Utilities and factories that take power at 12 kV need an incoming panel between the supply cable and the busbars of their switchboard. They need a metal-clad indoor panel with a withdrawable circuit breaker and voltage transformers, so that either unit can be isolated and serviced while the rest of the board stays live. Staff work it from the front with the doors shut.

No mistake in the order of operations may let a closed breaker be withdrawn, or a breaker close half-way in. If the station battery fails, the breaker must still close and open by hand. Gas from an internal arc must leave upward, away from the operator. The room is indoors, -5 to 40 °C, with occasional dew. The station gives 220 V DC and 230 V AC. IEC 62271-1, -100 and -200 apply.

This is a middle-priced product: cost matters, but after safety. The maker is a switchgear firm with sheet-metal, welding, machining, coating, resin and assembly shops, and suppliers of castings, forgings, mouldings, gears, springs and electrical devices.

| Item | Target or limit |
|---|---|
| Volume | 600 a year |
| Width in the row | 800 mm |
| Depth over handles | 1,750 mm at most |
| Height | 2,500 mm at most |
| Mass | 900 kg at most, lifted by crane |
| Rating | 12 kV, 50 Hz, 1,250 A; 75 kV impulse |
| Short circuit | 31.5 kA for 3 s |
| Breakers swap with the site's spares | pins Ø49 mm, 210 mm across, 275 mm high; travel 200 mm; 650 mm over wheels |
| Incoming cables | two, 3 × 400 mm², M12 lugs bolted at least 550 mm above the floor |
| Stored energy ready again | within 15 s |
| Hand force to move a truck in or out | 150 N at most |
| Doors | open at least 90° for the trolley |
| Enclosure, doors shut | IP4X |
| Breaker life | 10,000 operations |

## Design

**Fitting two trucks into an 800 mm row**

The spare breakers fix the pole pitch at 210 mm and the track at 650 mm. Two trucks side by side would need 1,300 mm, so they go one above the other: voltage transformers (VTs) at the bottom, breaker in the middle, control room on top. Fixed VTs in the cable room would save a truck, but changing a fuse would then mean a dead incoming cable and an open rear cover.

A 3 mm steel partition stands 700 mm behind the frame's front. Behind it are the busbar room, at the top, and the cable room, below and behind. With bars 80 mm wide, neighbouring phases are 130 mm apart and the outer bars are 145 mm from the side sheets.

**A short stroke in vacuum**

A gas breaker needs a longer stroke and a watch on its gas. A vacuum interrupter needs only a 9 mm gap, so I use three, each cast into an epoxy pole. A die spring of 230 N/mm, compressed 13.5 mm, presses each closed pair with 3.1 kN.

A magnetic drive would have few parts, but it needs stored electricity to close. The battery may be dead, so I choose a spring drive. A 90 W gear motor at 230 rpm turns the cam shaft through 2:1 spur gears and a 40:1 worm. That is 2.9 rpm, so the 195° of charging takes about 11 s. The closing spring pulls with up to 2.6 kN on a 25 mm crank, at most 65 N m; the motor gives about 85 N m there. By hand the same charge takes 22 turns at under 4 N m, plus the drag of the idle motor.

The cam turns a Ø30 mm main shaft by 12°, and a latch then holds a roller on a 170 mm arm. Its load is (3 × 3.1 kN × 60 mm + 0.63 kN × 110 mm) / 170 mm = 3.7 kN. The latch face is an arc about its own pivot, so this load neither opens nor shuts it.

**Plugging in behind a shut door**

Each breaker arm ends in 18 silvered copper fingers, which carry 69 A each. Garter springs press each finger with 27 N. Six sockets then grip with 2.9 kN in all, and with friction I count on 1.2 kN of thrust.

A plain lever held to 150 N at the hand needs an 8:1 ratio, so 1.6 m of hand travel for 200 mm of truck. A lead screw of 10 mm lead does it in 20 turns. At about one third efficiency it needs 6 N m, or 48 N on a crank of 125 mm radius.

Fully in, the fingers overlap the pins by 24 mm. The shutters are 2.5 mm steel. Rollers on the truck lift them 137 mm within the first 46 mm of travel, and the sockets reach the shutter plane after 48 mm.

**Locks that don't depend on memory**

- The open door frees a spring-loaded plate, which holds the screw's cross pin. The shut door pushes the plate off the pin and between the latching tongues. So a truck racks only behind a shut door, and can't be unlatched there.
- A closed breaker drops a finger into a notch of a fixed bar, and the truck can't leave its position. The notches exist only at the two end positions.
- Between them the same bar lifts a slide behind a pin on the closing shaft, and the breaker can't close.
- Once a truck leaves the test position, a catch holds its door.

**Copper, resin and air**

The main bars are 80 × 10 mm: 1,250 A / 800 mm² = 1.6 A/mm². A 60 mm bar would leave only 3 mm of copper beside the holes of a joint with four M12 bolts at 40 mm pitch. The bars enter epoxy contact boxes and are clamped between pin and insert by one M16 screw.

Current transformers (CTs) with 250 turns give 5 A on the two outer phases. The breaker's arms wear epoxy sleeves that also shroud the fingers. Slits in the partition between the poles, and stainless plates round the busbar bushings, limit eddy currents.

**A riveted shell that vents upward**

A welded frame would burn the zinc off and need coating afterwards. Instead, four folded sides of 2 mm galvanised sheet form the posts and wiring ducts, and blind rivets join them to floors and walls. Each door is three welded pans.

IP4X keeps out a 1 mm wire. A lower door that ended on its rail would leave a slot 5 mm high under the strip above, so the door reaches past the slot and seals on the strip. The slide of the breaker's crank port also covers the slot of its own tab, of which about 5 × 40 mm would otherwise stay open.

The breaker, busbar and cable rooms each have a roof flap over a 640 × 120 mm opening. Nylon screws hold one edge and tear under pressure; the other edge bends along a row of slots. The VT bay lies under the breaker floor and can't reach the roof, so it vents into the cable room through 52 slots of 10 × 150 mm, 0.078 m² in all.

**Making 600 a year**

- Sheet and plate are laser cut and folded. Inside radii are one thickness, and flanges stop short of the corners.
- Copper bars are bent first, then drilled in jigs and tinned.
- Epoxy parts are cast by pressure gelation, with their metal standing in the mould. Inserts have a waist that keys them.
- The pole and drive levers, the latches, the fixed hinge knuckles and the fuse terminals are investment cast, with inside radii of at least 1 mm. Only bores and working faces are machined.
- The fingers number 108 a panel, or 64,800 a year, which justifies a blanking tool.
- Shafts, screws and pins are turned. Shafts that run in needle bearings are hardened and ground.

I buy the motor, freewheel, damper, coils, relay, display, locks, fuses, varistors, contact bands, bearings, switches and fasteners.

**Building it up**

Floors, partition and sides are riveted first. Contact boxes, bushings, busbars and CTs follow, then shutters, control plate, busbar wall and roofs. The trucks are built on benches and rolled in. The equipped doors are hung from the bottom up. The cables and rear covers come last.

**Check against the brief**

The model that follows still lacks the changes called for below, and each of them holds up its release.

- Volume: suits the processes above. Cost: not costed; parts and shop hours must be priced.
- Width: not shown. As drawn it is 799.5 mm over the end covers' screws; the tolerances of the folded sides and floors must be added up against the 0.5 mm to spare.
- Depth: met, 1,585 mm of 1,750 mm, from door knob to rear screws.
- Height: met, 2,206 mm of 2,500 mm, over the flap screws.
- Mass: to be weighed; I estimate 800 kg. Four tapped blocks under the roof take M16 eye bolts. If only two carry, each takes 400 kg of its 500 kg at 45°.
- 1,250 A: temperature rise to be tested.
- 75 kV impulse: to be tested. A branch bar passes about 120 mm from the next phase's busbar, which leaves no margin, and on the right side the control cables come within about 100 mm of a bare cable bar. The branches need insulating sleeves, whose fit round the bends is still to be worked out. Those cables must pass below the lugs instead, together with their steel tray; their way past the VT shutter's guides is also still to be worked out.
- 31.5 kA for 3 s: main circuit to be tested; earthing circuit missed, see below. A bar at its bolt holes keeps 530 mm², so it sees 59 A/mm².
- Spare breakers: met on pins (Ø49 mm), grid (210 × 275 mm), travel (200 mm) and track (650 mm). Height over the rails, control plug and locks must still be compared with a spare.
- Cable lugs: met, bolted 625 mm above the floor, where 550 mm is the least.
- Recharge: met at 220 V, 11 s of 15 s. At 85% of that voltage it is about 13 s by proportion; the motor's slowing under load is to be tested.
- Crank force: to be tested; I calculate 48 N.
- Doors: met, 96° for the 90° asked.
- IP4X: missed. The Ø8.5 mm rod hole in each door's top is open, and the strap doesn't cover the whole VT port; plugs and a sealed lid on the strap, which must swing clear of its fork, have to close them. At a free left end the doors' hinge edges also stand 3 mm off the posts, unsealed. A trim along every panel's hinge edges must close them; its shape is still to be worked out, because the edge of an opening door swings to within 0.5 mm of the post.
- 10,000 operations: to be tested. The contact springs are compressed by 26% of their length, and about 25% is the usual most for extra heavy die springs; larger ones must be fitted first.
- Hand operation and interlocks: to be tested; the layout provides both, but for one lock. IEC 62271-200 forbids closing the breaker in service with its control plug off, and nothing prevents that yet; a lock on the plug must be added.
- Upward arc venting: missed in both truck bays, where gas can blow out past the doors' hinge edges and through the rod holes, and in the VT bay also through the crank port. The VT bay relies on the cable room's flap; elsewhere to be tested. With these gaps shut, arc tests in both bays must size the vents, the flaps and the doors' locks.
- Dew: two 100 W heaters; to be tested.
- Air at -5 to 40 °C: drive and temperature rise to be tested at these ends.
- Supplies: met; motor, coils and relay take 220 V DC, the heaters 230 V AC.
- Servicing beside a live board: shutters and partition are there for it; to be tested to IEC 62271-200.

Other weak spots remain. Each truck's earth contact is 30 × 5 mm: 31.5 kA / 150 mm² = 210 A/mm², too much for a full earth fault of even one second. It suits only networks that limit earth-fault current. For 3 s copper may carry 125 A/mm², so the contacts, strips and risers need 31.5 kA / 125 A/mm² = 252 mm²; stiffer contacts add to the crank force, and how hard they must press at the current's peak is still to be worked out. There is no earthing switch, so the cable needs portable earths. Before the rear cover comes off, an earthing truck that can close onto a fault must earth the cable from the breaker's place; a board can share one. The middle phase has no CT, and two VTs can't show residual voltage. The buyer must say whether his protection needs either; if so, a third CT or three earthed VTs must go in.

design.py (build123d, millimetres) builds the pieces and their assembly, and ends with product, the parts list, where each made piece names the folder of its shop programs. Its other words: bodies: what moves as one, the first standing still; joins: how the copies of a body hold; joints: a tree, each at 0 in the pose drawn; stops: copies that meet at the end of a range; couples: gears, screws, belts and cables; followers: pushed along until they touch; springs: their two ends; order: each copy with the way it comes from, and how far; show: about six seconds of the product at work; stands: false if it is held, hung or bolted down; mounted: what a wall, door or bench holds; yearly: how many are made in a year; spec: the ratings, loads, sizes and flows of such a product; drives: what moves each axis; tools: tool points with their payload; harnesses: wires and cables with their ends, holds and runs, cut to length; fills: oil, gas, sand, potting or vacuum in a vessel, not drawn. Part 1 of 12:

FILE: design.py
"""12 kV metal-clad incoming panel with a withdrawable vacuum breaker and a withdrawable VT truck."""

from functools import cache
from math import acos, asin, atan2, cos, degrees, dist, hypot, pi, radians, sin, tan

from build123d import *


# ---------------------------------------------------------------- enclosure
T = 2  # sheet of walls and doors
THICK = 3  # sheet that carries insulators and trucks
HALF = 397  # half the width over the side sheets
INNER = HALF - T
HEIGHT = 2200
DEPTH = 1450
LIP = 30  # riveted flanges
RIVET_IN = 17  # rivet line from the back of a flange
RIVET_HOLE = 6.5
POST_X = 335  # inner face of the front posts
POST_D = 70  # the posts are also the wiring ducts
BETWEEN_POSTS = POST_X - 3
REAR_POST_X = 347
SEAM_W = 35  # flanges that hold the partition
WALL_Y = 700  # partition
WALL_BACK = WALL_Y + THICK
REAR_D = DEPTH - WALL_BACK
CONTROL_Z = 1578  # floor of the control room
CONTROL_D = 500
BUS_FLOOR_Z = 1195  # underside
BUS_WALL_Y = 1240
HATCH_Z, HATCH_W, HATCH_H = 1740, 600, 720  # access to the busbars
DUCT_Z, DUCT_L = 788, 1560
FLAP_YS = (605, 970, 1345)  # relief flaps
FLAP_W, FLAP_L = 680, 180
CROSS_RAIL_ZS, CROSS_RAIL_H = (648, HEIGHT - 22), 40
UPPER_STRIP_Z, UPPER_SCREW_Z, UPPER_SCREW_PITCH, UPPER_SCREW_X = 1450, 1517, 38.5, 320
LOWER_STRIP_Z, LOWER_SCREW_Z, LOWER_SCREW_X = 673, 700, 310
ANCHOR_X, ANCHOR_HOLE = 230, 14
LIFT_YS, LIFT_RIVET_YS, LIFT_EYE_X, LIFT_THREAD = (250, 1150), (-50, -30, 30, 50), -20, (16, 33)
LIFT_W, LIFT_L, LIFT_H, LIFT_HUB, LIFT_WING_T = 36, 120, 40, 32, 6
VENT_W, VENT_H, VENT_XS, VENT_ZS = 10, 150, range(-280, 281, 20), (205, 605)  # from the VT bay into the cable room

# ---------------------------------------------------------------- doors
DOORS = {"Lower": (5, 680), "Middle": (717, 1462), "Upper": (1565, 2200)}  # bottom and top
FIELD_X = 265  # half the width of the sunk middle field
FIELD_Y, STILE_Y, DOOR_BACK, SEAL_W, SEAL_T, SEAL_DROP = -36, -42, -3, 6, 4, 4.5
FIELD_IN, STILE_IN = FIELD_Y + T, STILE_Y + T
FIELD_SHORT = 2  # the field ends this far inside the stiles' ends
HINGE_X, HINGE_Y, HINGE_D, DOOR_KNUCKLE_BORE = -385, -30, 8, 8.3
KNUCKLE_ZS, KNUCKLE_H, DOOR_KNUCKLE_H = (60, 570), 30, 12  # above a door's bottom edge
KNUCKLE_PROFILE = (-7, -7, 7), (45, -7, 10), (45, -HINGE_Y), (31, -HINGE_Y), (31, 7, 3), (-7, 7, 7)
KNUCKLE_FOOT = (20, 45, 6, 60)  # from, to, thickness and height
HINGE_L = KNUCKLE_ZS[1] + 50
DOOR_SWING = 96.2
PLAY = 0.2  # under slides and flaps
DISPLAY_Z, DISPLAY_W, DISPLAY_H, DISPLAY_PROUD = 1911, 284, 194, 20
DISPLAY_KEYS = [(-123 + 14.7 * k, z) for z in (-60, -74) for k in range(4)]
DISPLAY_LAMPS = [(70.5 + 17 * k, z) for z in (72, 55) for k in range(4)]
DISPLAY_KNOB_XS, DISPLAY_ROCKER_ZS, DISPLAY_SELECTOR_Z, DISPLAY_KEY_Z = (79, 114), (27, -1), -31, -67
DISPLAY_CUT = (262, 172)
BUTTON_X, BUTTON_Z, BUTTON_HOLE, BUTTON_TRAVEL = 30.5, 1698, 22.4, 4
TAGS, TAG_W, TAG_H = ((0, 1785), (-BUTTON_X, 1648), (BUTTON_X, 1648)), 56, 23
NAME_PLATE = (0, 1598, 304, 51)  # x, z, width, height
RATING_PLATE = (-147, 1324, 184, 98)
DEFEAT_PLATE = (153.5, 826, 41, 19)
STRIP_TAG = (-237, 1556, 47, 23)
KEY_LOCK_X, KEY_LOCK_ZS = 297, (1159, 1830)
CAM_Y, LOCK_CAM_T = 8, 4
ROUND_LOCK_X, ROUND_LOCK_ZS = 372, (126, 543)
KNOB_X, KNOB_Z, KNOB_OUT, KNOB_THREAD, LATCH_LIFT = 363, 998, 57, 13, 25
KEEPER_X, KEEPER_ZS, KEEPER_H = 359, (850, 1090, 1370), 20
LATCH_STUD_ZS = (930, 1290)
CHARGE_X, CHARGE_Z, CHARGE_PORT, CHARGE_DROP = 24, 1086, 23, 38
OFF_X, ON_X, PUSH_Z, PUSH_PORT, PUSH_DROP = -51, -11, 985, 12, 25
STATUS_Z, STATUS_H = 937.5, 37
STATUS_WINDOWS = ((-32, 90), (79, 44))  # x, width
STATUS_PANE = (12, 194, 49)  # x, width, height
RACK_PORT, VT_PORT = 36, 62
SLIDE_X, SLIDE_TAB_Z, SLIDE_TAB_H, SLIDE_LIFT = -151, 771, 22, 42
MESH_Z, MESH_W, MESH_H, MESH_PITCH = 366.5, 224, 95, 26
GLASS_W, GLASS_H, GLASS_R, GLASS_T = MESH_W + 18, MESH_H + 18, 3, 6
CATCH_X, CATCH_Y, CATCH_SWING = 152.5, 8, 12  # holds a door while its truck is in
CATCH_EYE_Z, CATCH_REACH = -15.5, 21  # the eye's flange below the pivot, and the hook ahead of it
STRAP_X, STRAP_Y, STRAP_Z, STRAP_H = -41, -42, 49, 27

# ---------------------------------------------------------------- primary circuit
RATED_KV = 12
POLE_PITCH, ROW_PITCH = 210, 275
PHASES = (-POLE_PITCH, 0, POLE_PITCH)
LOWER_ROW = 1085
UPPER_ROW = LOWER_ROW + ROW_PITCH
VT_ROW = 415
BAR_W, BAR_T, BAR_R, TAP_W = 80, 10, 15, 40
JOINT_PITCH, JOINT_HOLE = 40, 13.5  # bar end 80
BOX_D, BOX_FLANGE, BOX_BOLTS = 156, 176, 148
PIN_D, VT_PIN_D, PIN_L, PIN_TIP_Y = 49, 35, 80, 800  # fixed contact 49 and 35
PIN_SEAT_Y = PIN_TIP_Y + PIN_L
PIN_FOOT, ARM_FOOT, CONTACT_WASHER, JOINT_WASHER = 30, 40, (30, 3), (29, 3)  # under the bolts' heads; conical washers for M16 and M12
DROP_Y = PIN_SEAT_Y + BAR_T / 2  # the bars leave the boxes in this plane
BAR_PAST = 28  # a bar's end beyond its contact's axis
BUS_Y, BUS_ZS, BUS_L, BUS_EDGE = 1060, (1555, 1790, 2025), 600, 2
BUSHING_D, BUSHING_BOLTS, BUSHING_FLANGE_T, BUSHING_PLATE_T = 110, 112, 12.5, 4
END_WINDOW = (180, 640)
CT_Y, CT_H, CT_PAD, CT_PAD_T, CT_PAD_R, CT_ROD, CT_LOOP_Z = 1085, 240, 85, 28, 8, 32, 110
CT_END, CT_TERMINAL_Y, CT_TERMINAL_Z, CT_CORE_Y, CT_WINDING_W, LEAD_WIRE = 140, 143, 20, 18, 33, 3
PAD_Z = BUS_FLOOR_Z - CT_H
CABLE_BAR_Y, LUG_Z, TAP_Z, INSULATOR_Z, INSULATOR_H = 1265, 625, 745, 820, 140
CABLE_BAR_BACK = CABLE_BAR_Y + BAR_T / 2
CABLE_OFF, CABLE_D, CORE_D, CONDUCTOR_D, CORE_PITCH, CRUTCH_Z = 60, 85, 32, 26, 35, 196  # one cable stands before the bars, and one behind them
LUG_TILT, LUG_REACH, LUG_OFF, LUG_SOCKET = 28, 95, 19, 55  # the outer lugs lean toward the crutch
RING_CT_Z, RING_CT_R, RING_CT_WINDOW, RING_CT_FOOT = 65, 90, 56, 8
CLEAT_W, CLEAT_T, CLEAT_GAP, CLEAT_BOLT_Y = 60, 20, 2, 118
GLAND_STUD, GLAND_PLATE, CABLE_OPENING = (48, 150), (75, 165), (108, 228)
EARTH_X, EARTH_Y, EARTH_W, EARTH_T, EARTH_R, EARTH_BOLT_UP = -105, 1070, 30, 8, 12, 50
EARTH_BAR_W, EARTH_BAR_L, EARTH_BAR_FOOT, EARTH_BAR_UP, EARTH_PORT, SCREEN_X = 40, 770, 200, 45, 45, 275
LEAF_T, LEAF_Y, LEAF_SHOE = 5, 200, (140, 160)  # a truck's earth contact
INSERT_AF, INSERT_L = 18, 26  # cast-in inserts, M10
SMALL_INSERT, BOX_INSERT = (10, 15), (30, 38)  # flats and length, M5 and M16

# ---------------------------------------------------------------- trucks; heights count from the lead screw
VT_Z, BREAKER_Z = 52, 809  # the racking ports
BAYS = (BREAKER_Z, VT_Z)
STROKE, LEAD, SCREW_D, THREAD_DEEP = 200, 10, 20, 2.5
THREAD_START, NUT_PLAY, NUT_D, NUT_L, NUT_FLANGE_T = 4, (0.3, 0.2), 34, 35, 12  # play across and along
SCREW_L, SCREW_END = THICK + NUT_L + STROKE, 15  # to the stop nut's shoulder, and beyond it
FLOOR, DECK, AXLE = -50, 26, -29
BEAM_Y, BEAM_W, BEAM_H, BEAM_HALF, SLEEVE_BORE = 20, 40, 60, 328, 20
CHASSIS_Y, CHASSIS_L, CHASSIS_HALF = BEAM_Y + BEAM_W, 370, 300
WHEEL_D, WHEEL_YS, TRACK_HALF = 36, (85, 405), 325
RAIL_X, RAIL_Y, RAIL_L, STAND_T = 329, 364, 600, 6
TONGUE_Z, TONGUE_ROOT, TONGUE_TIP, TONGUE_T, TONGUE_H, TONGUE_TRAVEL = -22, 30, 342.5, 10, 25, 14
TONGUE_SCREW_XS, TONGUE_SEAT = (90, 290), (7.5, 20)
MANDREL_D, MANDREL_L, MANDREL_IN = 5, 70, 10  # keeps the tongues' spring from buckling
SQUARE_HUB_D, SQUARE_PIN_L, CRANK_LOCK_Y, CRANK_LOCK_TRAVEL = 26, 36, 3, 8  # the crank lock's face, with the door shut
CRANK_LOCK_X, CRANK_LOCK_H, CRANK_LOCK_LEG, PUSHER_HOLE = 27.25, 56, (-7, 15), 42  # its legs' middle, and their bottom and top
LEG_SLOT = (26.5, 4, 5, 25.2)  # x, z, width and height
FOOT_X, FOOT_YS, FOOT_T = 256, (105, 380), 15
LOCK_BAR_X, LOCK_BAR_T, LOCK_BAR_TOP, LOCK_NOTCH = 121, 12, 14, (101, 30)  # the notch's place and width
SHOE_Y, SHOE_L, SHOE_LIFT, SHOE_RAMP, INTERLOCK_Z = 100, 40, 8, 12, 950  # of the interlock slide
SLEEVE_HOLE, CATCH_SLOT_W, CATCH_SLOT_R = 30.2, 8, 2.2
CATCH_DROPPED = -8 / cos(radians(CATCH_SWING)) - (CHASSIS_Y - CATCH_Y) * tan(radians(CATCH_SWING))  # the catch falls on the rear slot's end
CATCH_SLOTS = (0, -9.5, 16), (BEAM_W - THICK, CATCH_DROPPED, 16)  # wall, bottom and top
ROLLER_Y, ROLLER_Z, ROLLER_D, BOSS_L = 270, 106, 19, 24  # lifts the shutter
LEVER_X, LEVER_Y, LEVER_Z, LEVER_REACH, RAMP_RUN = 309, 200, 146, 440, 46
SHUTTER_Y, SHUTTER_T, SHUTTER_X, SHUTTER_LIFT, BLADE_H = 675, 2.5, 312, 137, 160
LEVER_SWING = 2 * degrees(atan2(SHUTTER_LIFT / 2, LEVER_REACH))
SHUTTER_PIN = (LEVER_Y + LEVER_REACH, LEVER_Z - SHUTTER_LIFT / 2)
GUIDE_X, GUIDE_Y, GUIDE_D, GUIDE_Z, GUIDE_SPAN, GUIDE_BOSS_L = 324.5, 660, 10, 115, 200, 30
GUIDE_FREE = GUIDE_SPAN + GUIDE_BOSS_L + SHUTTER_LIFT + 1  # between the rod's brackets
GUIDE_SPIGOT = (7, 6)

# ---------------------------------------------------------------- breaker in the test position
BASE_Z = BREAKER_Z + DECK
FRAME_X, FRAME_T, FRAME_FRONT, FRAME_BACK, FRAME_REAR, FRAME_TOP = 276, 4, 50, 246, 425, 1380
POLE_DECK, POLE_Y, POLE_D = 925, 350, 120
CHEEK_X, CHEEK_T, CHEEK_FRONT = 100, 8, 86  # the mechanism's two bearing plates
FASCIA_Y, FASCIA_T = 45, 1.5
FLAG_WINDOWS = ((-52, 938, 25, 12), (-12.5, 935, 31, 24), (79, 936, 29, 22))  # counter, position, spring: x, z, width, height
GAP, BOTTLE_D, BOTTLE_H, STEM_D, STEM_OUT = 9, 88, 175, 28, 35
STEM_HEAD, STEM_NECK_D, STEM_SPIGOT, STEM_TAP = (50, 8), 35, (20, 4), 26  # the interrupter's sizes count down from the fixed stem's end
END_CAP_T, END_CAP_H, END_CAP_D, END_CAP_R = 1, 14, 76, 2
CERAMIC_Z, CERAMIC_WALL, CERAMIC_LEDGE = STEM_HEAD[1] + END_CAP_H, 7, (24, 6, 4)  # the ledge's place, height and width
CERAMIC_L = BOTTLE_H - END_CAP_H - CERAMIC_Z
SHIELD_D, SHIELD_H, SHIELD_RIM, SHIELD_HOLE = 64, 62, 73, 42
ARC_D, ARC_T, ARC_FACE, ARC_RECESS, ARC_PETALS, ARC_SLOT = 52, 12, 74, (18, 2), 4, (3, 14.5)  # a slot's width, and its offset from the axis
COLLAR_Z, COLLAR_T, BELLOWS_D, BELLOWS_BORE, BELLOWS_FREE = 118, 4, 49, 37, 58
BELLOWS_L = BOTTLE_H - END_CAP_T - COLLAR_Z - COLLAR_T
STEM_GUIDE_L, STEM_GUIDE_FLANGE, BRAZE_GAP = 20, (44, 3), 0.05
STEM_FLATS, STEM_FLATS_Z, STEM_PLAY, ROD_THREAD_L = 24, 150, 0.15, 20
STUD_KEY, TAIL_KEY = (8, -28), (5, 23)  # cross holes that the pull rod's resin fills: diameter and place
TERMINAL_H, TERMINAL_W, TERMINAL_OUT = 36, 50, 85
BOTTLE_TOP = UPPER_ROW - TERMINAL_H / 2
STEM_END = BOTTLE_TOP - BOTTLE_H - STEM_OUT - GAP
SLIDER_D, SLIDER_L = 40, 63
ARM_Y, ARM_L, TULIP_TIP_Y = POLE_Y + TERMINAL_OUT, 160, 624
FINGERS, FINGER_T, FINGER_L, CAGE_T, CAGE_BORE = 18, 5, 62, 4, PIN_D - 8.06
POLE_BOSS_D, SKIRT_L, SHROUD_R, SLEEVE_WALL = 78, 22, 44, 4
MAIN, MAIN_D, MAIN_PIN_D, MAIN_SWING = (290, 880), 30, 12, 12  # y and z of the main shaft
POLE_ARM = POLE_Y - MAIN[0] + 0.15  # the pin's arc straddles the pole's axis
CUP_LIFT = 2 * POLE_ARM * sin(radians(MAIN_SWING / 2))  # gap and wipe
CUP_Z, CUP_D, CUP_FLOOR, WIPE_SPRING_L = MAIN[1] - CUP_LIFT / 2, 42, 11, 41
CUP_SLOT, TAIL_SLOT, POLE_FORK_ROOT = (5.03, 0.25), (5.3, 0.2, CUP_LIFT + 0.4), 31  # radius, and the middles of the ends
WORM_MODULE, WORM_D, WHEEL_TEETH = 3, 40, 40
CAM, CAM_SHAFT_D = (160, CHARGE_Z - (WORM_D + WORM_MODULE * WHEEL_TEETH) / 2), 25
SPUR_MODULE, PINION_TEETH, GEAR_TEETH, GEAR_Y = 1.5, 24, 48, 74
SPUR_W, SPUR_HUB, SPUR_BACKLASH, WHEEL_W, WHEEL_BACKLASH = 8, (24, 16), 0.1, 20, 0.3
WORM_LEAD, WORM_HALF, WORM_PLAY = pi * WORM_MODULE, 22, 0.1
WORM_ROOT, WORM_TIP, WORM_START = WORM_D / 2 - 1.25 * WORM_MODULE, WORM_D / 2 + WORM_MODULE, -3.25 * WORM_LEAD
FREEWHEEL_BORE, FREEWHEEL_D, FREEWHEEL_W, KEY_W, KEY_H, KEY_L = 40, 80, 22, 10, 6, 20
FLYWHEEL_D, FLYWHEEL_W = 130, 30
KEY_SEATS = (FREEWHEEL_BORE / 2 - 4, FREEWHEEL_D / 2 - 3)  # the undersides of both keys, from the axis
WHEEL_BORE, KEYWAY_W, GEAR_PLATE_T = FREEWHEEL_D + 0.04, KEY_W + 0.06, 6
MAIN_SEAT, CAM_SEAT, WORM_SEAT, LATCH_SEAT, STOP_PIN_SEAT, CUP_PIN_SEAT = 38, 32, 20, 21.98, 4.98, 9.98
MOTOR_Z = CHARGE_Z + SPUR_MODULE * (PINION_TEETH + GEAR_TEETH) / 2
CAM_X, CAM_ROLLER_D, DRIVE_ARM, DRIVE_ANGLE, FORK_W, FORK_ROOT = -31, 30, 170, 150, 16, 100
CAM_T, CAM_HUB_D, CAM_HUB_L, CAM_HUB_R = 12, 40, 25.8, 1
CHARGED, MOTOR_OFF, CAM_RISE, CAM_NOSE, CAM_FOOT = 200, (184, 195), (205, 310), 332, -20  # turn of the cam shaft
GROUND_PIN_D, GROUND_PIN_SEAT, PIN_UNDERCUT_D, PIN_UNDERCUT_R = 10, 9.97, 8.8, 0.5
STOP_ARM, CRANK_ARM, CRANK_X = 40, 25, 117
CLOSE_SHAFT, CLOSE_SWING, PROP_BITE = (84, 1015), 25, 4.5
TRIP_REACH, TRIP_SWING, LATCH_BITE, LATCH_SHAFT_D, LATCH_HUB_D, LATCH_EYE_D, LATCH_T = 60, 13.5, 3, 16, 20, 26, 9.8
LATCH_BEARING_D, LATCH_BEARING_L = 22, 12
LATCH_BEARING_X = CHEEK_X + (CHEEK_T - LATCH_BEARING_L) / 2  # its inner end
WORM_FLATS = 12  # of the hexagon for the charging crank
PADDLE_X, TRIP_PADDLE, CLOSE_PADDLE, COIL_STROKE, PUSH_TRAVEL = -82, 50, 30, 12, 11.5
RETURN_X, RETURN_ARM, ARM_PIN_OUT, HOOK_PIN_D = -116, 26, 32, 3
FLAG_POST_L, PIVOT_SHOULDER = 12, 3.3
INTERLOCK_X = CHEEK_X + CHEEK_T + FLAG_POST_L + PIVOT_SHOULDER / 2
OPEN_X, OPEN_ARM, DAMPER_ARM, DAMPER_STROKE = -150, 110, 120, 8  # the damper takes the last third of the opening swing
POST_OUT = 40  # a spring's axis from the lever that it pulls
POST_THREAD, POST_HEX, POST_NECK_D, ANCHOR_D = 12, (22, 8), 16, 20
CAST_R = 1  # inside corners of the investment castings
CLOSING_ANCHOR, OPENING_ANCHOR = (CAM[0], 1340), (MAIN[0] - OPEN_ARM, 1110)

# ---------------------------------------------------------------- VT truck
VT_BASE_Z = VT_Z + DECK + FOOT_T + THICK
VT_Y, VT_H, VT_TERMINAL_X = 150, 250, 75
VT_CORE, VT_CORE_BUILD, VT_CORE_W, VT_CORE_Z = (170, 140), 35, 50, 100
VT_FACE, VT_LOW_TERMINAL, VT_COIL_Z = 75, (43, 40), VT_CORE_Z + (VT_CORE[1] - VT_CORE_BUILD) / 2
VT_FEET = (160, 110)
LINK_Z, LINK_T, LINK_W = VT_BASE_Z + VT_H, 3, 24
LINK_DX, LINK_DY = POLE_PITCH / 2 - VT_TERMINAL_X, 72
LINK_L = hypot(LINK_DX, LINK_DY)
FUSE_D, FUSE_L, HOUSING_Y = 25, 195, 262
CAP_THREAD, CAP_PITCH, CAP_THREAD_L, CAP_FLATS = 30, 1.5, 10, 35
SLIT_W, SLIT_L, SLIT_BORE, SLIT_SAW, SLIT_ROOT = 2, 95, VT_PIN_D - 0.08, 63, 15  # a finger follows a pin that is 1 off centre with 14 N
SOCKET_D, SOCKET_L, VT_GARTER_D, VT_GARTER_SEAT, VT_GARTER_BACK = 32, 112, 4, 41.5, 8.5
NOSE_BORES, NOSE_WALL, ARRESTER_CAP = (48, 54), 5, (33, 14)  # the fuse housing's nose at its root and mouth; radius and depth of its cap
VARISTOR_D, VARISTOR_H, VARISTORS = 40, 28, 5  # 3.4 kV each: an arrester of 17 kV, 5 kA
ELECTRODE_L, ELECTRODE_NOSE, ELECTRODE_WAIST = (VT_H - VARISTORS * VARISTOR_H) / 2, (28, 6), (36, 34, 8)  # the waist's diameter, place and length
WRAP_T, WRAP_Z, ARRESTER_R, ARRESTER_SHED_R, ARRESTER_SHEDS = 2, 24, 27, 42, range(35, 216, 30)
LOAD_Y = VT_Y + LINK_DY
LINE_Y = LOAD_Y + FUSE_L + 4
ARRESTER_Y = LINE_Y - 78

# ---------------------------------------------------------------- control room
PANEL_Y, PANEL_Z = 470, 1885
TERMINAL_RAIL_Z, DEVICE_RAIL_Z, TRUNKING_ZS, RELAY_Z = 1700, 1880, (1780, 1980), 2100
TERMINAL_PITCH, RAIL_TERMINAL_H, MCB_W, MCB_H, SLIM_RELAY_H, MOUTH_UP, SLIM_MOUTH_UP, SLOT_PITCH = 6.2, 47.7, 35.6, 85, 80, 23, 42, 20
RELAY_H, RELAY_GROUP_PITCH, RELAY_PIN_PITCH = 110, 28, 7.62
TERMINAL_NETS = ("DC+", "DC-", "L", "N", "PE", "HL", "HN", "PE", "HL", "HN", "PE", "PE", "E1", "E2", "E3", "I0", "I0N", "IA", "IC", "IN", "MA", "MC", "MN", "VA", "VC", "VB",
                 "C+", "VT_TEST", "VT_SERVICE")  # from left to right
EARTHED_NETS = ("PE", "I0N", "IN", "MN", "VB")  # each secondary circuit is earthed once, at its terminal
SOCKET_XS, SOCKET_Y, SOCKET_OUT, PLUG_OUT = (210, -100), 55, (63, 0, 15), (-65, 0, 41)

# ---------------------------------------------------------------- switches and the ways of the wiring
SWITCH_T, SWITCH_W, SWITCH_H, SWITCH_OUT, SWITCH_PRESS, SWITCH_CAM_R = 26, 36, 30, 10, 3, 30
SWITCH_X, AUX_Y, AUX_H, AUX_STROKE = CHEEK_X + CHEEK_T + SWITCH_T / 2, 220, 56, 14
STRIKER_X, STRIKER_Y, STRIKER_GAP, STRIKER_Z = -180, 70, 140, DECK - THICK - SWITCH_T / 2  # the gap lies between the tips of a truck's two plungers
GLAND_THREAD, GLAND_H, GLAND_AT, LEAD_D = 25, 28, (-190, 110), 11
DECK_HOLE = (-222, STRIKER_Y + STRIKER_GAP / 2)
GROMMET_HOLE, GROMMET_BORE, SMALL_GROMMET_HOLE = 38, 32, 16
ENTRY_HOLE, ENTRY_BORE, ENTRY_H = 30, 16.8, 24  # for the station's cables
WAY_Z, WAY_X, RISER_Y = 700, 366, 1350  # the loom from the cable room runs along the right side into the post
TRAY_W, TRAY_D, TRAY_T, TRAY_L, RISER_L = 44, 24, 1.5, 480, 1040
TRAY_TIES, RISER_TIES = (-110, 0, 110), (-460, -240, -80, 260, 460)
TIE_HOLE, TIE_SPAN = 6, 16
POST_TIE_Y, POST_TIE_ZS, DOOR_TIE_ZS, FLOOR_TIE_YS, SOCKET_TIE_XS = 32, (160, 560, 1020, 1440), (1790, 1900), (190, 265, 340), (60, 220)
CROSS_TIE_XS, CT_TIE_Z = (-105, 105, 300), 1250  # behind the CTs, and under the insulators' rail
PLATE_TIE, HEATER_TERMINALS = (282, 1720), (78, 20, 7)
LOOM_TIE_XS, LOOM_TIE_Z, DROP_TIE_XS, DROP_TIE_Z = (70, -30, -165), 1225, (125, -80, -125), 1140  # on the breaker's back
SIDE_TIE_ZS, CHEEK_TIE, VT_TIE, VT_TIE_XS = (960, 1180), (150, 964), (100, 158), (-190, -105, 20, 105)
BRAID_XS, BRAID_ZS = (-350, -347), (250, 1000, 1850)  # studs on the door and on the post
LOOM_BAR_X, LOOM_BAR_L, LOOM_BAR_UP, LOOM_Z = -110, 120, 40, 1775
DISPLAY_PLUGS, DISPLAY_BACK, PLUG_PITCH = ((-40, 9), (50, 4)), (-55, -90), 5.08  # x and poles; height and depth of the row

PX, NX, PY, NY, PZ, NZ = (1, 0, 0), (-1, 0, 0), (0, 1, 0), (0, -1, 0), (0, 0, 1), (0, 0, -1)
SIDES = (-1, 1)
ORIGIN = (0, 0, 0)
CUT = Mode.SUBTRACT
UP = (Align.CENTER, Align.CENTER, Align.MIN)


# ================================================================ sketching and feature helpers
def polar(radius, angle, about=(0, 0)):
    return about[0] + radius * cos(radians(angle)), about[1] + radius * sin(radians(angle))


def bearing(a, b):
    """The direction from a to b, in degrees."""
    return degrees(atan2(b[1] - a[1], b[0] - a[0]))


def swung(point, angle):
    return polar(hypot(*point), bearing((0, 0), point) + angle)


def less(a, b):
    return a[0] - b[0], a[1] - b[1]


def aim(at, way=PZ, x=None):
    """The place at a point whose z axis points the given way."""
    return Plane(at, x_dir=x or (PY if way[0] else PX), z_dir=way).location


def outline(*corners):
    """A face from corners (u, v) or (u, v, radius)."""
    edges, ends = [], []
    for before, corner, after in zip(corners[-1:] + corners[:-1], corners, corners[1:] + corners[:1]):
        point = Vector(*corner[:2])
        if len(corner) == 2:
            ends.append((point, None, point))
            continue
        a, b = ((Vector(*other[:2]) - point).normalized() for other in (before, after))
        half = radians(a.get_angle(b)) / 2
        crown = point + (a + b).normalized() * (corner[2] / sin(half) - corner[2])
        ends.append((point + a * (corner[2] / tan(half)), crown, point + b * (corner[2] / tan(half))))
    for (start, crown, end), following in zip(ends, ends[1:] + ends[:1]):
        if crown is not None:
            edges.append(Edge.make_three_point_arc(start, crown, end))
        if (following[0] - end).length > 1e-6:
            edges.append(Edge.make_line(end, following[0]))
    return Face(Wire(edges))


def oblong(w, h, radius=0, at=(0, 0)):
    return outline(*[(at[0] + i * w / 2, at[1] + j * h / 2, radius)[:3 if radius else 2] for i, j in ((-1, -1), (1, -1), (1, 1), (-1, 1))])


def hexagon(flats):
    return outline(*[polar(flats / 2 / cos(pi / 6), 60 * k) for k in range(6)])


def link(a, ra, b, rb):
    """Two circles and the tangents between them: a lever, or a slot."""
    way, flare = bearing(a, b), degrees(acos((ra - rb) / dist(a, b)))
    first = [polar(ra, way + turn, a) for turn in (flare, 180, -flare)]
    second = [polar(rb, way + turn, b) for turn in (-flare, 0, flare)]
    return Face(Wire([Edge.make_three_point_arc(*first), Edge.make_line(first[2], second[0]),
                      Edge.make_three_point_arc(*second), Edge.make_line(second[2], first[0])]))


def blended(radius, *faces):
    """Joins faces, and rounds the inside corners that they make."""
    with BuildSketch(mode=Mode.PRIVATE) as joint:
        add([face if face.normal_at().Z > 0 else -face for face in faces])
        given = [Vector(vertex) for face in faces for vertex in face.vertices()]
        fillet([vertex for vertex in joint.vertices() if min((Vector(vertex) - point).length for point in given) > 1e-3], radius)
    return joint.sketch.face()


def folded(t, *line, radius=None):
    """The section of a sheet or bar that is bent along a middle line; the inside radius is one thickness unless given."""
    radius = radius or t
    points = [Vector(*p) for p in line]
    normals = [Vector(0, 0, 1).cross((b - a).normalized()) for a, b in zip(points, points[1:])]
    skins = {1: [], -1: []}
    for point, a, b in zip(points, normals[:1] + normals, normals + normals[-1:]):
        for side, skin in skins.items():
            corner, turn = point + (a + b) * (side * t / 2 / (1 + a.dot(b))), a.cross(b).Z * side
            skin.append((corner.X, corner.Y) if abs(turn) < 1e-9 else (corner.X, corner.Y, radius if turn > 0 else radius + t))
    return outline(*skins[1], *skins[-1][::-1])


def prism(axis, start, end, *faces, mode=Mode.ADD):
    """Extrudes sketches along an axis. They are drawn in (y, z) for X, (x, z) for Y and (x, y) for Z."""
    plane, way = {"X": (Plane.YZ, PX), "Y": (Plane.XZ, PY), "Z": (Plane.XY, PZ)}[axis]
    place = Location(Vector(way) * min(start, end)) * plane.location
    extrude([face.moved(place) for face in faces], abs(end - start), dir=way, mode=mode)


def turn(*profile, at=Location(), mode=Mode.ADD):
    """Revolves corners (r, z) or (r, z, radius) about the z axis of a place."""
    revolve(outline(*profile).moved(at * Plane.XZ.location), Axis.Z.located(at), mode=mode)


def threaded_end(d, pitch, shoulder, length):
    """Corners (r, z) from a shoulder to the axis: relief, thread and chamfer. A negative length points down."""
    root, step = d / 2 - 0.8 * pitch, pitch if length > 0 else -pitch
    return (root, shoulder), (root, shoulder + 2 * step), (d / 2, shoulder + 2 * step), (d / 2, shoulder + length - 0.8 * step), (root, shoulder + length), (0, shoulder + length)


def block(x0, x1, y0, y1, z0, z1, mode=Mode.ADD):
    with Locations(((x0 + x1) / 2, (y0 + y1) / 2, (z0 + z1) / 2)):
        Box(abs(x1 - x0), abs(y1 - y0), abs(z1 - z0), mode=mode)


def boss(d, length, way, *points, mode=Mode.ADD):
    with Locations(*[aim(point, way) for point in points]):
        Cylinder(d / 2, length, align=UP, mode=mode)


def bore(d, depth, way, *points):
    boss(d, depth, way, *points, mode=CUT)


def bent_rod(d, radius, *line):
    """Round stock that is bent along a line of points."""
    with BuildPart() as rod:
        with BuildLine() as path:
            FilletPolyline(*line, radius=radius)
        with BuildSketch(Plane(line[0], z_dir=Vector(line[1]) - Vector(line[0]))):
            Circle(d / 2)
        sweep(path=path.wire())
    return rod.part


def seen_from(piece, *others):
    """The places of other pieces' copies, in the coordinates of this piece."""
    return [PLACES[piece][0].inverse() * place for other in others for place in PLACES[other]]


def holes(piece, d, *fasteners, depth=12, above=1):
    """A hole in this piece under each of these fasteners."""
    with Locations(*[place * Pos(0, 0, -depth) for place in seen_from(piece, *fasteners)]):
        Cylinder(d / 2, depth + above, align=UP, mode=CUT)


def embed(piece, insert, shape):
    """Leaves the room of an insert free in a casting."""
    with Locations(*seen_from(piece, insert)):
        add(shape, mode=CUT)


def pan(w, h, deep, t=T):
    """A sheet whose face lies on y = 0, with four flanges toward +y that close at the corners."""
    x, z, bend = (w - t) / 2, (h - t) / 2, 2 * t
    prism("Z", bend - h / 2, h / 2 - bend, folded(t, (-x, deep), (-x, t / 2), (x, t / 2), (x, deep)))
    prism("X", bend - w / 2, w / 2 - bend, folded(t, (deep, -z), (t / 2, -z), (t / 2, z), (deep, z)))
    for s in SIDES:
        block(s * w / 2, s * (w / 2 - t), bend + 1, deep, t + 0.3 - h / 2, h / 2 - t - 0.3)


def gear_outline(module, teeth, backlash):
    """Involute teeth at 20 degrees, the first on the x axis."""
    pitch = module * teeth / 2
    base, root, tip = pitch * cos(radians(20)), pitch - 1.25 * module, pitch + module
    involute = lambda r: degrees(tan(acos(base / r)) - acos(base / r))
    half = lambda r: 90 / teeth - degrees(backlash / 2 / pitch) + involute(pitch) - involute(max(r, base))
    foot, edges = max(base, root), []
    for k in range(teeth):
        on = lambda r, side, tooth=k: polar(r, 360 * tooth / teeth + side * half(r))
        edges += [Edge.make_three_point_arc(on(foot, s), on(pitch, s), on(tip, s)) for s in SIDES]
        edges += [Edge.make_line(on(root, s), on(foot, s)) for s in SIDES if foot > root]
        edges += [Edge.make_line(on(tip, -1), on(tip, 1)), Edge.make_line(on(root, 1), on(root, -1, k + 1))]
    return Face(Wire(edges))


def helical_groove(section, lead, start, turns, left=False):
    """Cuts a groove of this section (r, z) about the z axis."""
    path = Wire([Edge.make_helix(lead, lead, section[0][0], lefthand=left)])
    one_turn = Solid.sweep(outline(*section).moved(Plane.XZ.location), path, is_frenet=True)
    for k in range(turns):
        add(one_turn.moved(Pos(0, 0, start + k * lead)), mode=CUT, clean=False)


# ================================================================ points of the breaker's mechanism, as (y, z)
CAM_ROLLER = polar(DRIVE_ARM, DRIVE_ANGLE, MAIN)
CAM_ROLLER_SHUT = polar(DRIVE_ARM, DRIVE_ANGLE + MAIN_SWING, MAIN)
KNEE = (215, 905)  # of the drive lever
TRIP_LATCHED = DRIVE_ANGLE + MAIN_SWING - 90  # the latch stands in the line of the roller's pull
TRIP_SHAFT = polar(-TRIP_REACH, TRIP_LATCHED, CAM_ROLLER_SHUT)
TRIP_RESTING = bearing(TRIP_SHAFT, CAM_ROLLER) - degrees(asin((ROLLER_D / 2 + LATCH_BITE) / dist(TRIP_SHAFT, CAM_ROLLER)))
TRIP_NOSE = TRIP_REACH + ROLLER_D / 2 + 0.3  # from the pivot to the face that holds the roller
TRIP_BACK = TRIP_LATCHED - TRIP_RESTING  # the open breaker's roller holds the latch back so far
PROP_ANGLE = bearing(CLOSE_SHAFT, CAM) + degrees(asin(STOP_ARM / dist(CLOSE_SHAFT, CAM)))
PROP_L = (dist(CLOSE_SHAFT, CAM) ** 2 - STOP_ARM ** 2) ** 0.5 - ROLLER_D / 2
STOP_ANGLE = PROP_ANGLE + 90 - CHARGED
STOP_ROLLER = polar(STOP_ARM, STOP_ANGLE, CAM)
CRANK_PIN, OPEN_PIN = polar(CRANK_ARM, 90, CAM), polar(OPEN_ARM, 180, MAIN)
# a tension spring's length runs between the middles of the wire in its two loops
CLOSING_WIRE, OPENING_WIRE = 10, 5
CLOSING_SPRING_L = CLOSING_ANCHOR[1] - CRANK_PIN[1] + (POST_NECK_D + ANCHOR_D) / 2 + CLOSING_WIRE
OPENING_SPRING_L = OPENING_ANCHOR[1] - OPEN_PIN[1] + (POST_NECK_D + ANCHOR_D) / 2 + OPENING_WIRE
FLAG_PIVOT = (230, 1034)
COILS = {  # outside, wire, active coils, free and fitted length
    "Tongue spring": (7, 0.9, 50, 130, 2 * (TONGUE_ROOT + TONGUE_SEAT[1])),  # 18 to 34 N
    "Fuse spring": (20, 1.6, 4, 30, 20),  # 24 N
    "Crank lock spring": (35, 2, 2.5, 28, BEAM_Y - CRANK_LOCK_Y - THICK),  # 11 to 25 N
    "Closing spring": (66, CLOSING_WIRE, 19, 301, CLOSING_SPRING_L),  # 1100 to 2620 N: 78 J over the cam's rise, of which the contact and opening springs take 41, and friction 19
    "Opening spring": (36, OPENING_WIRE, 27, 197, OPENING_SPRING_L),  # 440 to 630 N
    "Trip spring": (12, 1.4, 16, 44, 62.5),  # 29 to 41 N: the latch is home before the cam lets the roller go
    "Return spring": (10, 1, 18, 36, 50),  # 11 to 19 N
    "Button spring": (11.5, 0.8, 6, 30, 20.5),  # 5 to 12 N
}
PIN_CLEAR = degrees(asin(4.5 / 17))  # between a return arm and a stop pin that it touches


# ================================================================ where each copy stands
def square(pitch, other=None):
    return [(i * pitch / 2, j * (other or pitch) / 2) for i in SIDES for j in SIDES]


def on_each(places, *offsets):
    return [place * offset for place in places for offset in offsets]


def on_sides(points):
    """Rivets through both side sheets, at (y, z)."""
    return [aim((s * HALF, y, z), (s, 0, 0)) for s in SIDES for y, z in points]


def handed(x, y, z):
    """A left and a right copy of one piece, the left one turned about z."""
    return [Pos(-x, y, z) * Rot(0, 0, 180), Pos(x, y, z)]


def flipped(x, y, z):
    """A left and a right copy of one piece, the left one upside down."""
    return [Pos(-x, y, z) * Rot(0, 180, 0), Pos(x, y, z)]


def front(y, *points):
    """Places at (x, z) that face the operator."""
    return [aim((x, y, z), NY) for x, z in points]


def behind(y, *points):
    return [aim((x, y, z), PY) for x, z in points]


def across(x, y, z, way=1):
    """On both sides of both bays, facing outward (or inward, with way = -1)."""
    return [aim((s * x, y, bay + z), (s * way, 0, 0)) for bay in BAYS for s in SIDES]


def cross_pin(x, shaft, length, angle=90):
    """A pin through a shaft that lies along x."""
    return aim((x, *polar(length / 2, angle, shaft)), (0, *polar(1, angle)))


FLIP = Rot(180, 0, 0)
ROOF_RIVET_Z, FLOOR_RIVET_ZS = HEIGHT - RIVET_IN, [bay + FLOOR - T + RIVET_IN for bay in BAYS]
INSULATOR_RAIL_Y = CABLE_BAR_BACK + INSULATOR_H
LOWER_ANGLE_Z = LOWER_SCREW_Z + 9
PLACES = {}

# enclosure
PLACES["Partition"] = [Pos(0, WALL_Y, 0)]
PLACES["Left front side"], PLACES["Right front side"] = [Pos(-HALF, 0, 0)], [Pos(HALF, 0, 0)]
PLACES["Left rear side"], PLACES["Right rear side"] = [Pos(-HALF, WALL_BACK, 0)], [Pos(HALF, WALL_BACK, 0)]
PLACES["Front floor"], PLACES["Breaker floor"] = [Pos(0, 0, 0)], [Pos(0, 0, BREAKER_Z + FLOOR - T)]
PLACES["Control floor"], PLACES["Control wall"] = [Pos(0, 0, CONTROL_Z - T)], [Pos(0, CONTROL_D, CONTROL_Z - T)]
PLACES["Rear floor"], PLACES["Busbar floor"] = [Pos(0, WALL_BACK, 0)], [Pos(0, WALL_BACK, BUS_FLOOR_Z)]
PLACES["Busbar wall"], PLACES["Busbar hatch"] = [Pos(0, BUS_WALL_Y, BUS_FLOOR_Z)], [Pos(0, BUS_WALL_Y + T, HATCH_Z)]
PLACES["Front roof"], PLACES["Rear roof"] = [Pos(0, 0, HEIGHT) * Rot(0, 180, 0)], [Pos(0, WALL_BACK, HEIGHT) * Rot(0, 180, 0)]
PLACES["Relief flap"] = [Pos(0, y, HEIGHT) for y in FLAP_YS]
PLACES["Flap screw"] = on_each(PLACES["Relief flap"], *[Pos(x, 15 - FLAP_L / 2, 1) for x in (-280, 0, 280)])
PLACES["Shear screw"] = on_each(PLACES["Relief flap"], *[Pos(x, FLAP_L / 2 - 15, 1) for x in (-200, 200)])
PLACES["Roof nut"] = on_each(PLACES["Shear screw"], Pos(0, 0, -1 - T) * FLIP)
PLACES["Rear cover"] = [Pos(0, DEPTH, HEIGHT / 2), Pos(0, DEPTH, HEIGHT / 2) * Rot(0, 180, 0)]
PLACES["Cover screw"] = on_each(PLACES["Rear cover"], *behind(T, *[(s * 370, z) for s in SIDES for z in range(60, 1095, 325)]))
PLACES["Cover screw"] += on_each(PLACES["Busbar hatch"], *behind(T, *[(s * (HATCH_W / 2 + 14), z) for s in SIDES for z in (-330, 0, 330)]))
PLACES["Duct cover"] = flipped(POST_X + T, POST_D, DUCT_Z)
PLACES["Duct rivet"] = on_each(PLACES["Duct cover"], *[aim((-T, -12, z), NX) for z in (-650, 0, 650)])
PLACES["Cross rail"] = [Pos(0, 0, z) for z in CROSS_RAIL_ZS]
PLACES["Cross rail rivet"] = [aim((s * (POST_X - T), y, z), (-s, 0, 0)) for s in SIDES for z in CROSS_RAIL_ZS for y in (18, 38)]
PLACES["Upper strip"], PLACES["Lower strip"] = [Pos(0, 0, UPPER_STRIP_Z)], [Pos(0, 0, LOWER_STRIP_Z)]
PLACES["Upper strip angle"], PLACES["Lower strip angle"] = flipped(POST_X, T, UPPER_SCREW_Z), flipped(POST_X, T, LOWER_ANGLE_Z)
PLACES["Angle rivet"] = [aim((s * (POST_X - THICK), 26, z + dz), (-s, 0, 0)) for s in SIDES for z in (UPPER_SCREW_Z, LOWER_ANGLE_Z) for dz in (-20, 20)]
PLACES["Strip screw"] = front(0, *[(s * UPPER_SCREW_X, UPPER_SCREW_Z + k * UPPER_SCREW_PITCH) for s in SIDES for k in (-1, 0, 1)])
PLACES["Strip screw"] += front(0, *[(s * LOWER_SCREW_X, LOWER_SCREW_Z) for s in SIDES])
PLACES["Strip tag"] = front(0, STRIP_TAG[:2])
PLACES["Lead clip screw"] = front(0, (96, 1507))
PLACES["Lead clip"] = on_each(PLACES["Lead clip screw"], Pos(0, 0, -T) * FLIP)
PLACES["Lead clip nut"] = on_each(PLACES["Lead clip"], Pos(0, 0, 2))
PLACES["Lifting block"] = [place for y in LIFT_YS for place in handed(INNER - T, y, HEIGHT - T)]
PLACES["Lifting rivet"] = on_sides([(y + dy, ROOF_RIVET_Z) for y in LIFT_YS for dy in LIFT_RIVET_YS])
PLACES["Bushing plate"] = [aim((s * INNER, BUS_Y, BUS_ZS[1]), (-s, 0, 0)) for s in SIDES]
PLACES["End cover"] = [aim((s * INNER, BUS_Y, BUS_ZS[1]), (s, 0, 0)) for s in SIDES]
PLACES["End cover screw"] = on_each(PLACES["End cover"], *[Pos(s * 78, z, T) for s in SIDES for z in (-300, 0, 300)])
PLACES["Bushing plate rivet"] = on_sides([(BUS_Y + dy, BUS_ZS[1] + dz) for dy, dz in square(206, 500)])
PLACES["Seam rivet"] = front(WALL_Y - T, *[(s * (HALF - 18), z) for s in SIDES for z in range(95, HEIGHT, 400)])
PLACES["Partition rivet"] = front(WALL_Y - T, *[(s * 200, z) for s in SIDES for z in (RIVET_IN, ROOF_RIVET_Z)])
PLACES["Side rivet"] = on_sides(
    [(y, z) for z in FLOOR_RIVET_ZS for y in (120, 390, 660)] + [(y, RIVET_IN) for y in (750, 1050, 1400)]
    + [(y, CONTROL_Z - T + RIVET_IN) for y in (120, 460)] + [(CONTROL_D + RIVET_IN, z) for z in (1640, 2100)]
    + [(BUS_WALL_Y + RIVET_IN, z) for z in (1260, 1680, 2100)] + [(y, ROOF_RIVET_Z) for y in (120, 660, 750, 1400)])
PLACES["Bearer rivet"] = on_sides([(y, BUS_FLOOR_Z + RIVET_IN) for y in (750, 975, 1200)] + [(INSULATOR_RAIL_Y + RIVET_IN, INSULATOR_Z + dz) for dz in (-18, 18)])
PLACES["Floor rivet"] = front(WALL_Y - T, *[(s * 200, FLOOR_RIVET_ZS[0]) for s in SIDES])
PLACES["Floor rivet"] += behind(BUS_WALL_Y + T, *[(s * 200, BUS_FLOOR_Z + RIVET_IN) for s in SIDES])
PLACES["Busbar floor rivet"] = front(WALL_Y, *[(s * 200, BUS_FLOOR_Z + RIVET_IN) for s in SIDES])
PLACES["Control wall rivet"] = front(CONTROL_D - T, *[(s * 200, CONTROL_Z - T + RIVET_IN) for s in SIDES], *[(x, PANEL_Z + z) for x, z in square(636, 400)])

# primary circuit
PLACES["Contact box"] = [aim((x, WALL_BACK, z), PY, way) for z, way in ((UPPER_ROW, NX), (LOWER_ROW, PX), (VT_ROW, NX)) for x in PHASES]
PLACES["Box insert"] = on_each(PLACES["Contact box"], Pos(0, 0, PIN_SEAT_Y + BAR_T - WALL_BACK))
PLACES["Box bolt"] = on_each(PLACES["Contact box"], *[Pos(x, y, 14) for x, y in square(BOX_BOLTS)])
PLACES["Fixed contact"] = front(PIN_SEAT_Y, *[(x, z) for z in (UPPER_ROW, LOWER_ROW) for x in PHASES])
PLACES["VT fixed contact"] = front(PIN_SEAT_Y, *[(x, VT_ROW) for x in PHASES])
PLACES["Contact bolt"], PLACES["VT contact bolt"] = (on_each(PLACES[name], Pos(0, 0, PIN_FOOT)) for name in ("Fixed contact", "VT fixed contact"))
PLACES["Wall bushing"] = on_each(PLACES["Bushing plate"], *[Pos(0, z - BUS_ZS[1], BUSHING_PLATE_T) for z in BUS_ZS])
PLACES["Bushing bolt"] = on_each(PLACES["Wall bushing"], *[Pos(x, y, BUSHING_FLANGE_T) for x, y in square(BUSHING_BOLTS)])
PLACES["Bushing cap"] = on_each(PLACES["Wall bushing"], Pos(0, 0, -BUSHING_PLATE_T))
PLACES["Main busbar"] = [Pos(0, BUS_Y, z) for z in BUS_ZS]
PLACES["Short branch"], PLACES["Middle branch"], PLACES["Long branch"] = ([Pos(x, DROP_Y, UPPER_ROW)] for x in PHASES)
PLACES["Busbar bolt"] = front(BUS_Y - 1.5 * BAR_T, *[(x + dx, z + dz) for x, z in zip(PHASES, BUS_ZS) for dx, dz in square(JOINT_PITCH)])
PLACES["Tap bolt"] = front(CABLE_BAR_Y - 1.5 * BAR_T, *[(x, TAP_Z) for x in PHASES])
PLACES["Lug bolt"] = front(CABLE_BAR_Y - 1.5 * BAR_T, *[(x, LUG_Z) for x in PHASES])
PLACES["Joint nut"] = on_each(PLACES["Busbar bolt"] + PLACES["Tap bolt"], Pos(0, 0, -2 * BAR_T) * FLIP) + on_each(PLACES["Lug bolt"], Pos(0, 0, -3 * BAR_T) * FLIP)
PLACES["CT body"] = [Pos(s * POLE_PITCH, CT_Y, BUS_FLOOR_Z) * Rot(0, 180, 0) for s in SIDES]
PLACES["CT primary"] = on_each(PLACES["CT body"], Pos(0, 0, CT_LOOP_Z))
PLACES["CT pad"] = on_each(PLACES["CT body"], *[Pos(0, s * CT_PAD, CT_H - CT_PAD_T) for s in SIDES])
PLACES["CT core"] = PLACES["CT winding"] = on_each(PLACES["CT primary"], *[aim((0, s * CT_CORE_Y, 0), PY) for s in SIDES])
PLACES["CT insert"] = on_each(PLACES["CT body"], *[Pos(x, y, 0) for x, y in square(110, 220)])
PLACES["CT terminal"] = on_each(PLACES["CT body"], *[aim((x, CT_TERMINAL_Y, CT_TERMINAL_Z), NY) for x in (-33, -11, 11, 33)])
PLACES["CT long lead"], PLACES["CT short lead"] = (on_each(PLACES["CT body"], Pos(-x, 0, CT_TERMINAL_Z), Pos(x, 0, CT_TERMINAL_Z)) for x in (33, 11))
PLACES["CT bolt"] = on_each(PLACES["CT insert"], Pos(0, 0, -THICK) * FLIP)
PLACES["Pad bolt"] = on_each(PLACES["CT pad"], *[Pos(x, y, CT_PAD_T + BAR_T) for x, y in square(JOINT_PITCH)])
PLACES["CT link"], PLACES["Through bar"] = [Pos(s * POLE_PITCH, DROP_Y, LOWER_ROW) for s in SIDES], [Pos(0, DROP_Y, LOWER_ROW)]
PLACES["Cable bar"] = [Pos(s * POLE_PITCH, CABLE_BAR_Y, PAD_Z - BAR_T / 2) for s in SIDES]
PLACES["VT tap"] = [Pos(x, DROP_Y, VT_ROW) for x in PHASES]
PLACES["Insulator rail"] = [Pos(0, INSULATOR_RAIL_Y, INSULATOR_Z)]
PLACES["Sensing insulator"] = front(INSULATOR_RAIL_Y, *[(x, INSULATOR_Z) for x in PHASES])
PLACES["Insulator insert"] = on_each(PLACES["Sensing insulator"], Pos(), Pos(0, 0, INSULATOR_H) * FLIP)
PLACES["Sensing capacitor"] = on_each(PLACES["Sensing insulator"], Pos(0, 0, INSULATOR_H - INSERT_L) * FLIP)
PLACES["Sensing terminal"] = on_each(PLACES["Sensing insulator"], aim((0, -36, 14), PY))
PLACES["Insulator foot bolt"] = on_each(PLACES["Sensing insulator"], Pos(0, 0, -THICK) * FLIP)
PLACES["Insulator head bolt"] = on_each(PLACES["Sensing insulator"], Pos(0, 0, INSULATOR_H + BAR_T))
PLACES["Power cable"] = on_each(handed(0, CABLE_BAR_Y, 0), Pos(0, CABLE_OFF, 0))
PLACES["Cable grommet"] = on_each(PLACES["Power cable"], Pos(0, 0, T))
PLACES["Cable lug"] = on_each(PLACES["Power cable"], *[Pos(x, BAR_T / 2 - CABLE_OFF, LUG_Z) * Rot(0, LUG_TILT * x / POLE_PITCH, 0) for x in PHASES])
PLACES["Gland plate"], PLACES["Cable cleat"] = (handed(0, CABLE_BAR_Y, z) for z in (T, RING_CT_Z - CLEAT_T))

PLACES["Gland stud"] = on_each(PLACES["Gland plate"], *[Pos(GLAND_STUD[0], s * GLAND_STUD[1], -T) for s in SIDES])
PLACES["Cleat bolt"] = on_each(PLACES["Cable cleat"], aim((CLEAT_GAP / 2 + CLEAT_W, CLEAT_BOLT_Y, CLEAT_T / 2), PX))
PLACES["Ring CT pillar"] = on_each(PLACES["Gland stud"], Pos(0, 0, T + THICK))
PLACES["Ring CT"] = [Pos(0, CABLE_BAR_Y, RING_CT_Z)]
PLACES["Ring CT screw"] = on_each(PLACES["Gland stud"], Pos(0, 0, RING_CT_Z + RING_CT_FOOT))
PLACES["Earth bar"], PLACES["Earth riser"] = [Pos(0, EARTH_Y, T) * Rot(0, 0, 90)], [Pos(EARTH_X, WALL_BACK, T + BAR_T)]
PLACES["Earth stud"] = [Pos(x, EARTH_Y, 0) for x in (EARTH_X, -EARTH_X)]
PLACES["Earth nut"] = [place * Pos(0, 0, T + BAR_T + over) for place, over in zip(PLACES["Earth stud"], (EARTH_T, 1))]
PLACES["Earth port plug"] = on_sides([(EARTH_Y, T + EARTH_BAR_UP + 1.5 * BAR_T)])
PLACES["Earth strip"] = [Pos(EARTH_X, WALL_Y, bay + FLOOR) for bay in BAYS]
PLACES["Earth strip stud"] = on_each(PLACES["Earth strip"], Pos(0, -110, -T))
PLACES["Earth strip nut"] = on_each(PLACES["Earth strip stud"], Pos(0, 0, T + EARTH_T))
PLACES["Riser bolt"] = on_each(PLACES["Earth strip"], *front(-EARTH_T, (0, EARTH_BOLT_UP)))
PLACES["Riser nut"] = on_each(PLACES["Riser bolt"], Pos(0, 0, -2 * EARTH_T - THICK) * FLIP)
PLACES["Heater"] = [aim((-INNER, 400, 896), PX, NY), aim((INNER, 1000, 250), NX)]
PLACES["Heater rivet"] = on_each(PLACES["Heater"], *[Pos(s * 80, 0, -T) * FLIP for s in SIDES])

# rails and shutters
PLACES["Rail"] = [place for bay in BAYS for place in handed(RAIL_X, RAIL_Y, bay + FLOOR)]
PLACES["Rail stud"] = on_each(PLACES["Rail"], *[Pos(-47, y, -T) for y in (-260, 0, 260)])
PLACES["Rail nut"] = on_each(PLACES["Rail stud"], Pos(0, 0, T + THICK))
PLACES["Lever stand"] = [place for bay in BAYS for place in handed(RAIL_X, LEVER_Y, bay + FLOOR)]
PLACES["Stand boss"] = across(SHUTTER_X + BOSS_L, LEVER_Y, LEVER_Z, -1)
PLACES["Lever pivot"], PLACES["Shutter pin"] = across(SHUTTER_X, LEVER_Y, LEVER_Z, -1), across(SHUTTER_X, *SHUTTER_PIN, -1)
PLACES["Shutter pin nut"] = across(SHUTTER_X + SHUTTER_T, *SHUTTER_PIN)
PLACES["Shutter lever"] = [Pos(s * LEVER_X, LEVER_Y, bay + LEVER_Z) * Rot(-LEVER_SWING, 0, 0) for bay in BAYS for s in SIDES]
PLACES["Breaker shutter"], PLACES["VT shutter"] = ([Pos(0, SHUTTER_Y, bay + SHUTTER_PIN[1])] for bay in BAYS)
PLACES["Guide rod"] = [Pos(s * GUIDE_X, GUIDE_Y, bay + GUIDE_Z) for bay in BAYS for s in SIDES]
PLACES["Guide boss"] = on_each(PLACES["Guide rod"], Pos(), Pos(0, 0, GUIDE_SPAN))
PLACES["Rod bracket"] = on_each(PLACES["Guide rod"], Rot(0, 180, 0), Pos(0, 0, GUIDE_FREE))
PLACES["Bracket bolt"] = on_each(PLACES["Rod bracket"], *front(WALL_Y - GUIDE_Y - THICK, (0, 22)))

# chassis of both trucks
PLACES["Chassis"] = [Pos(0, CHASSIS_Y, bay) for bay in BAYS]
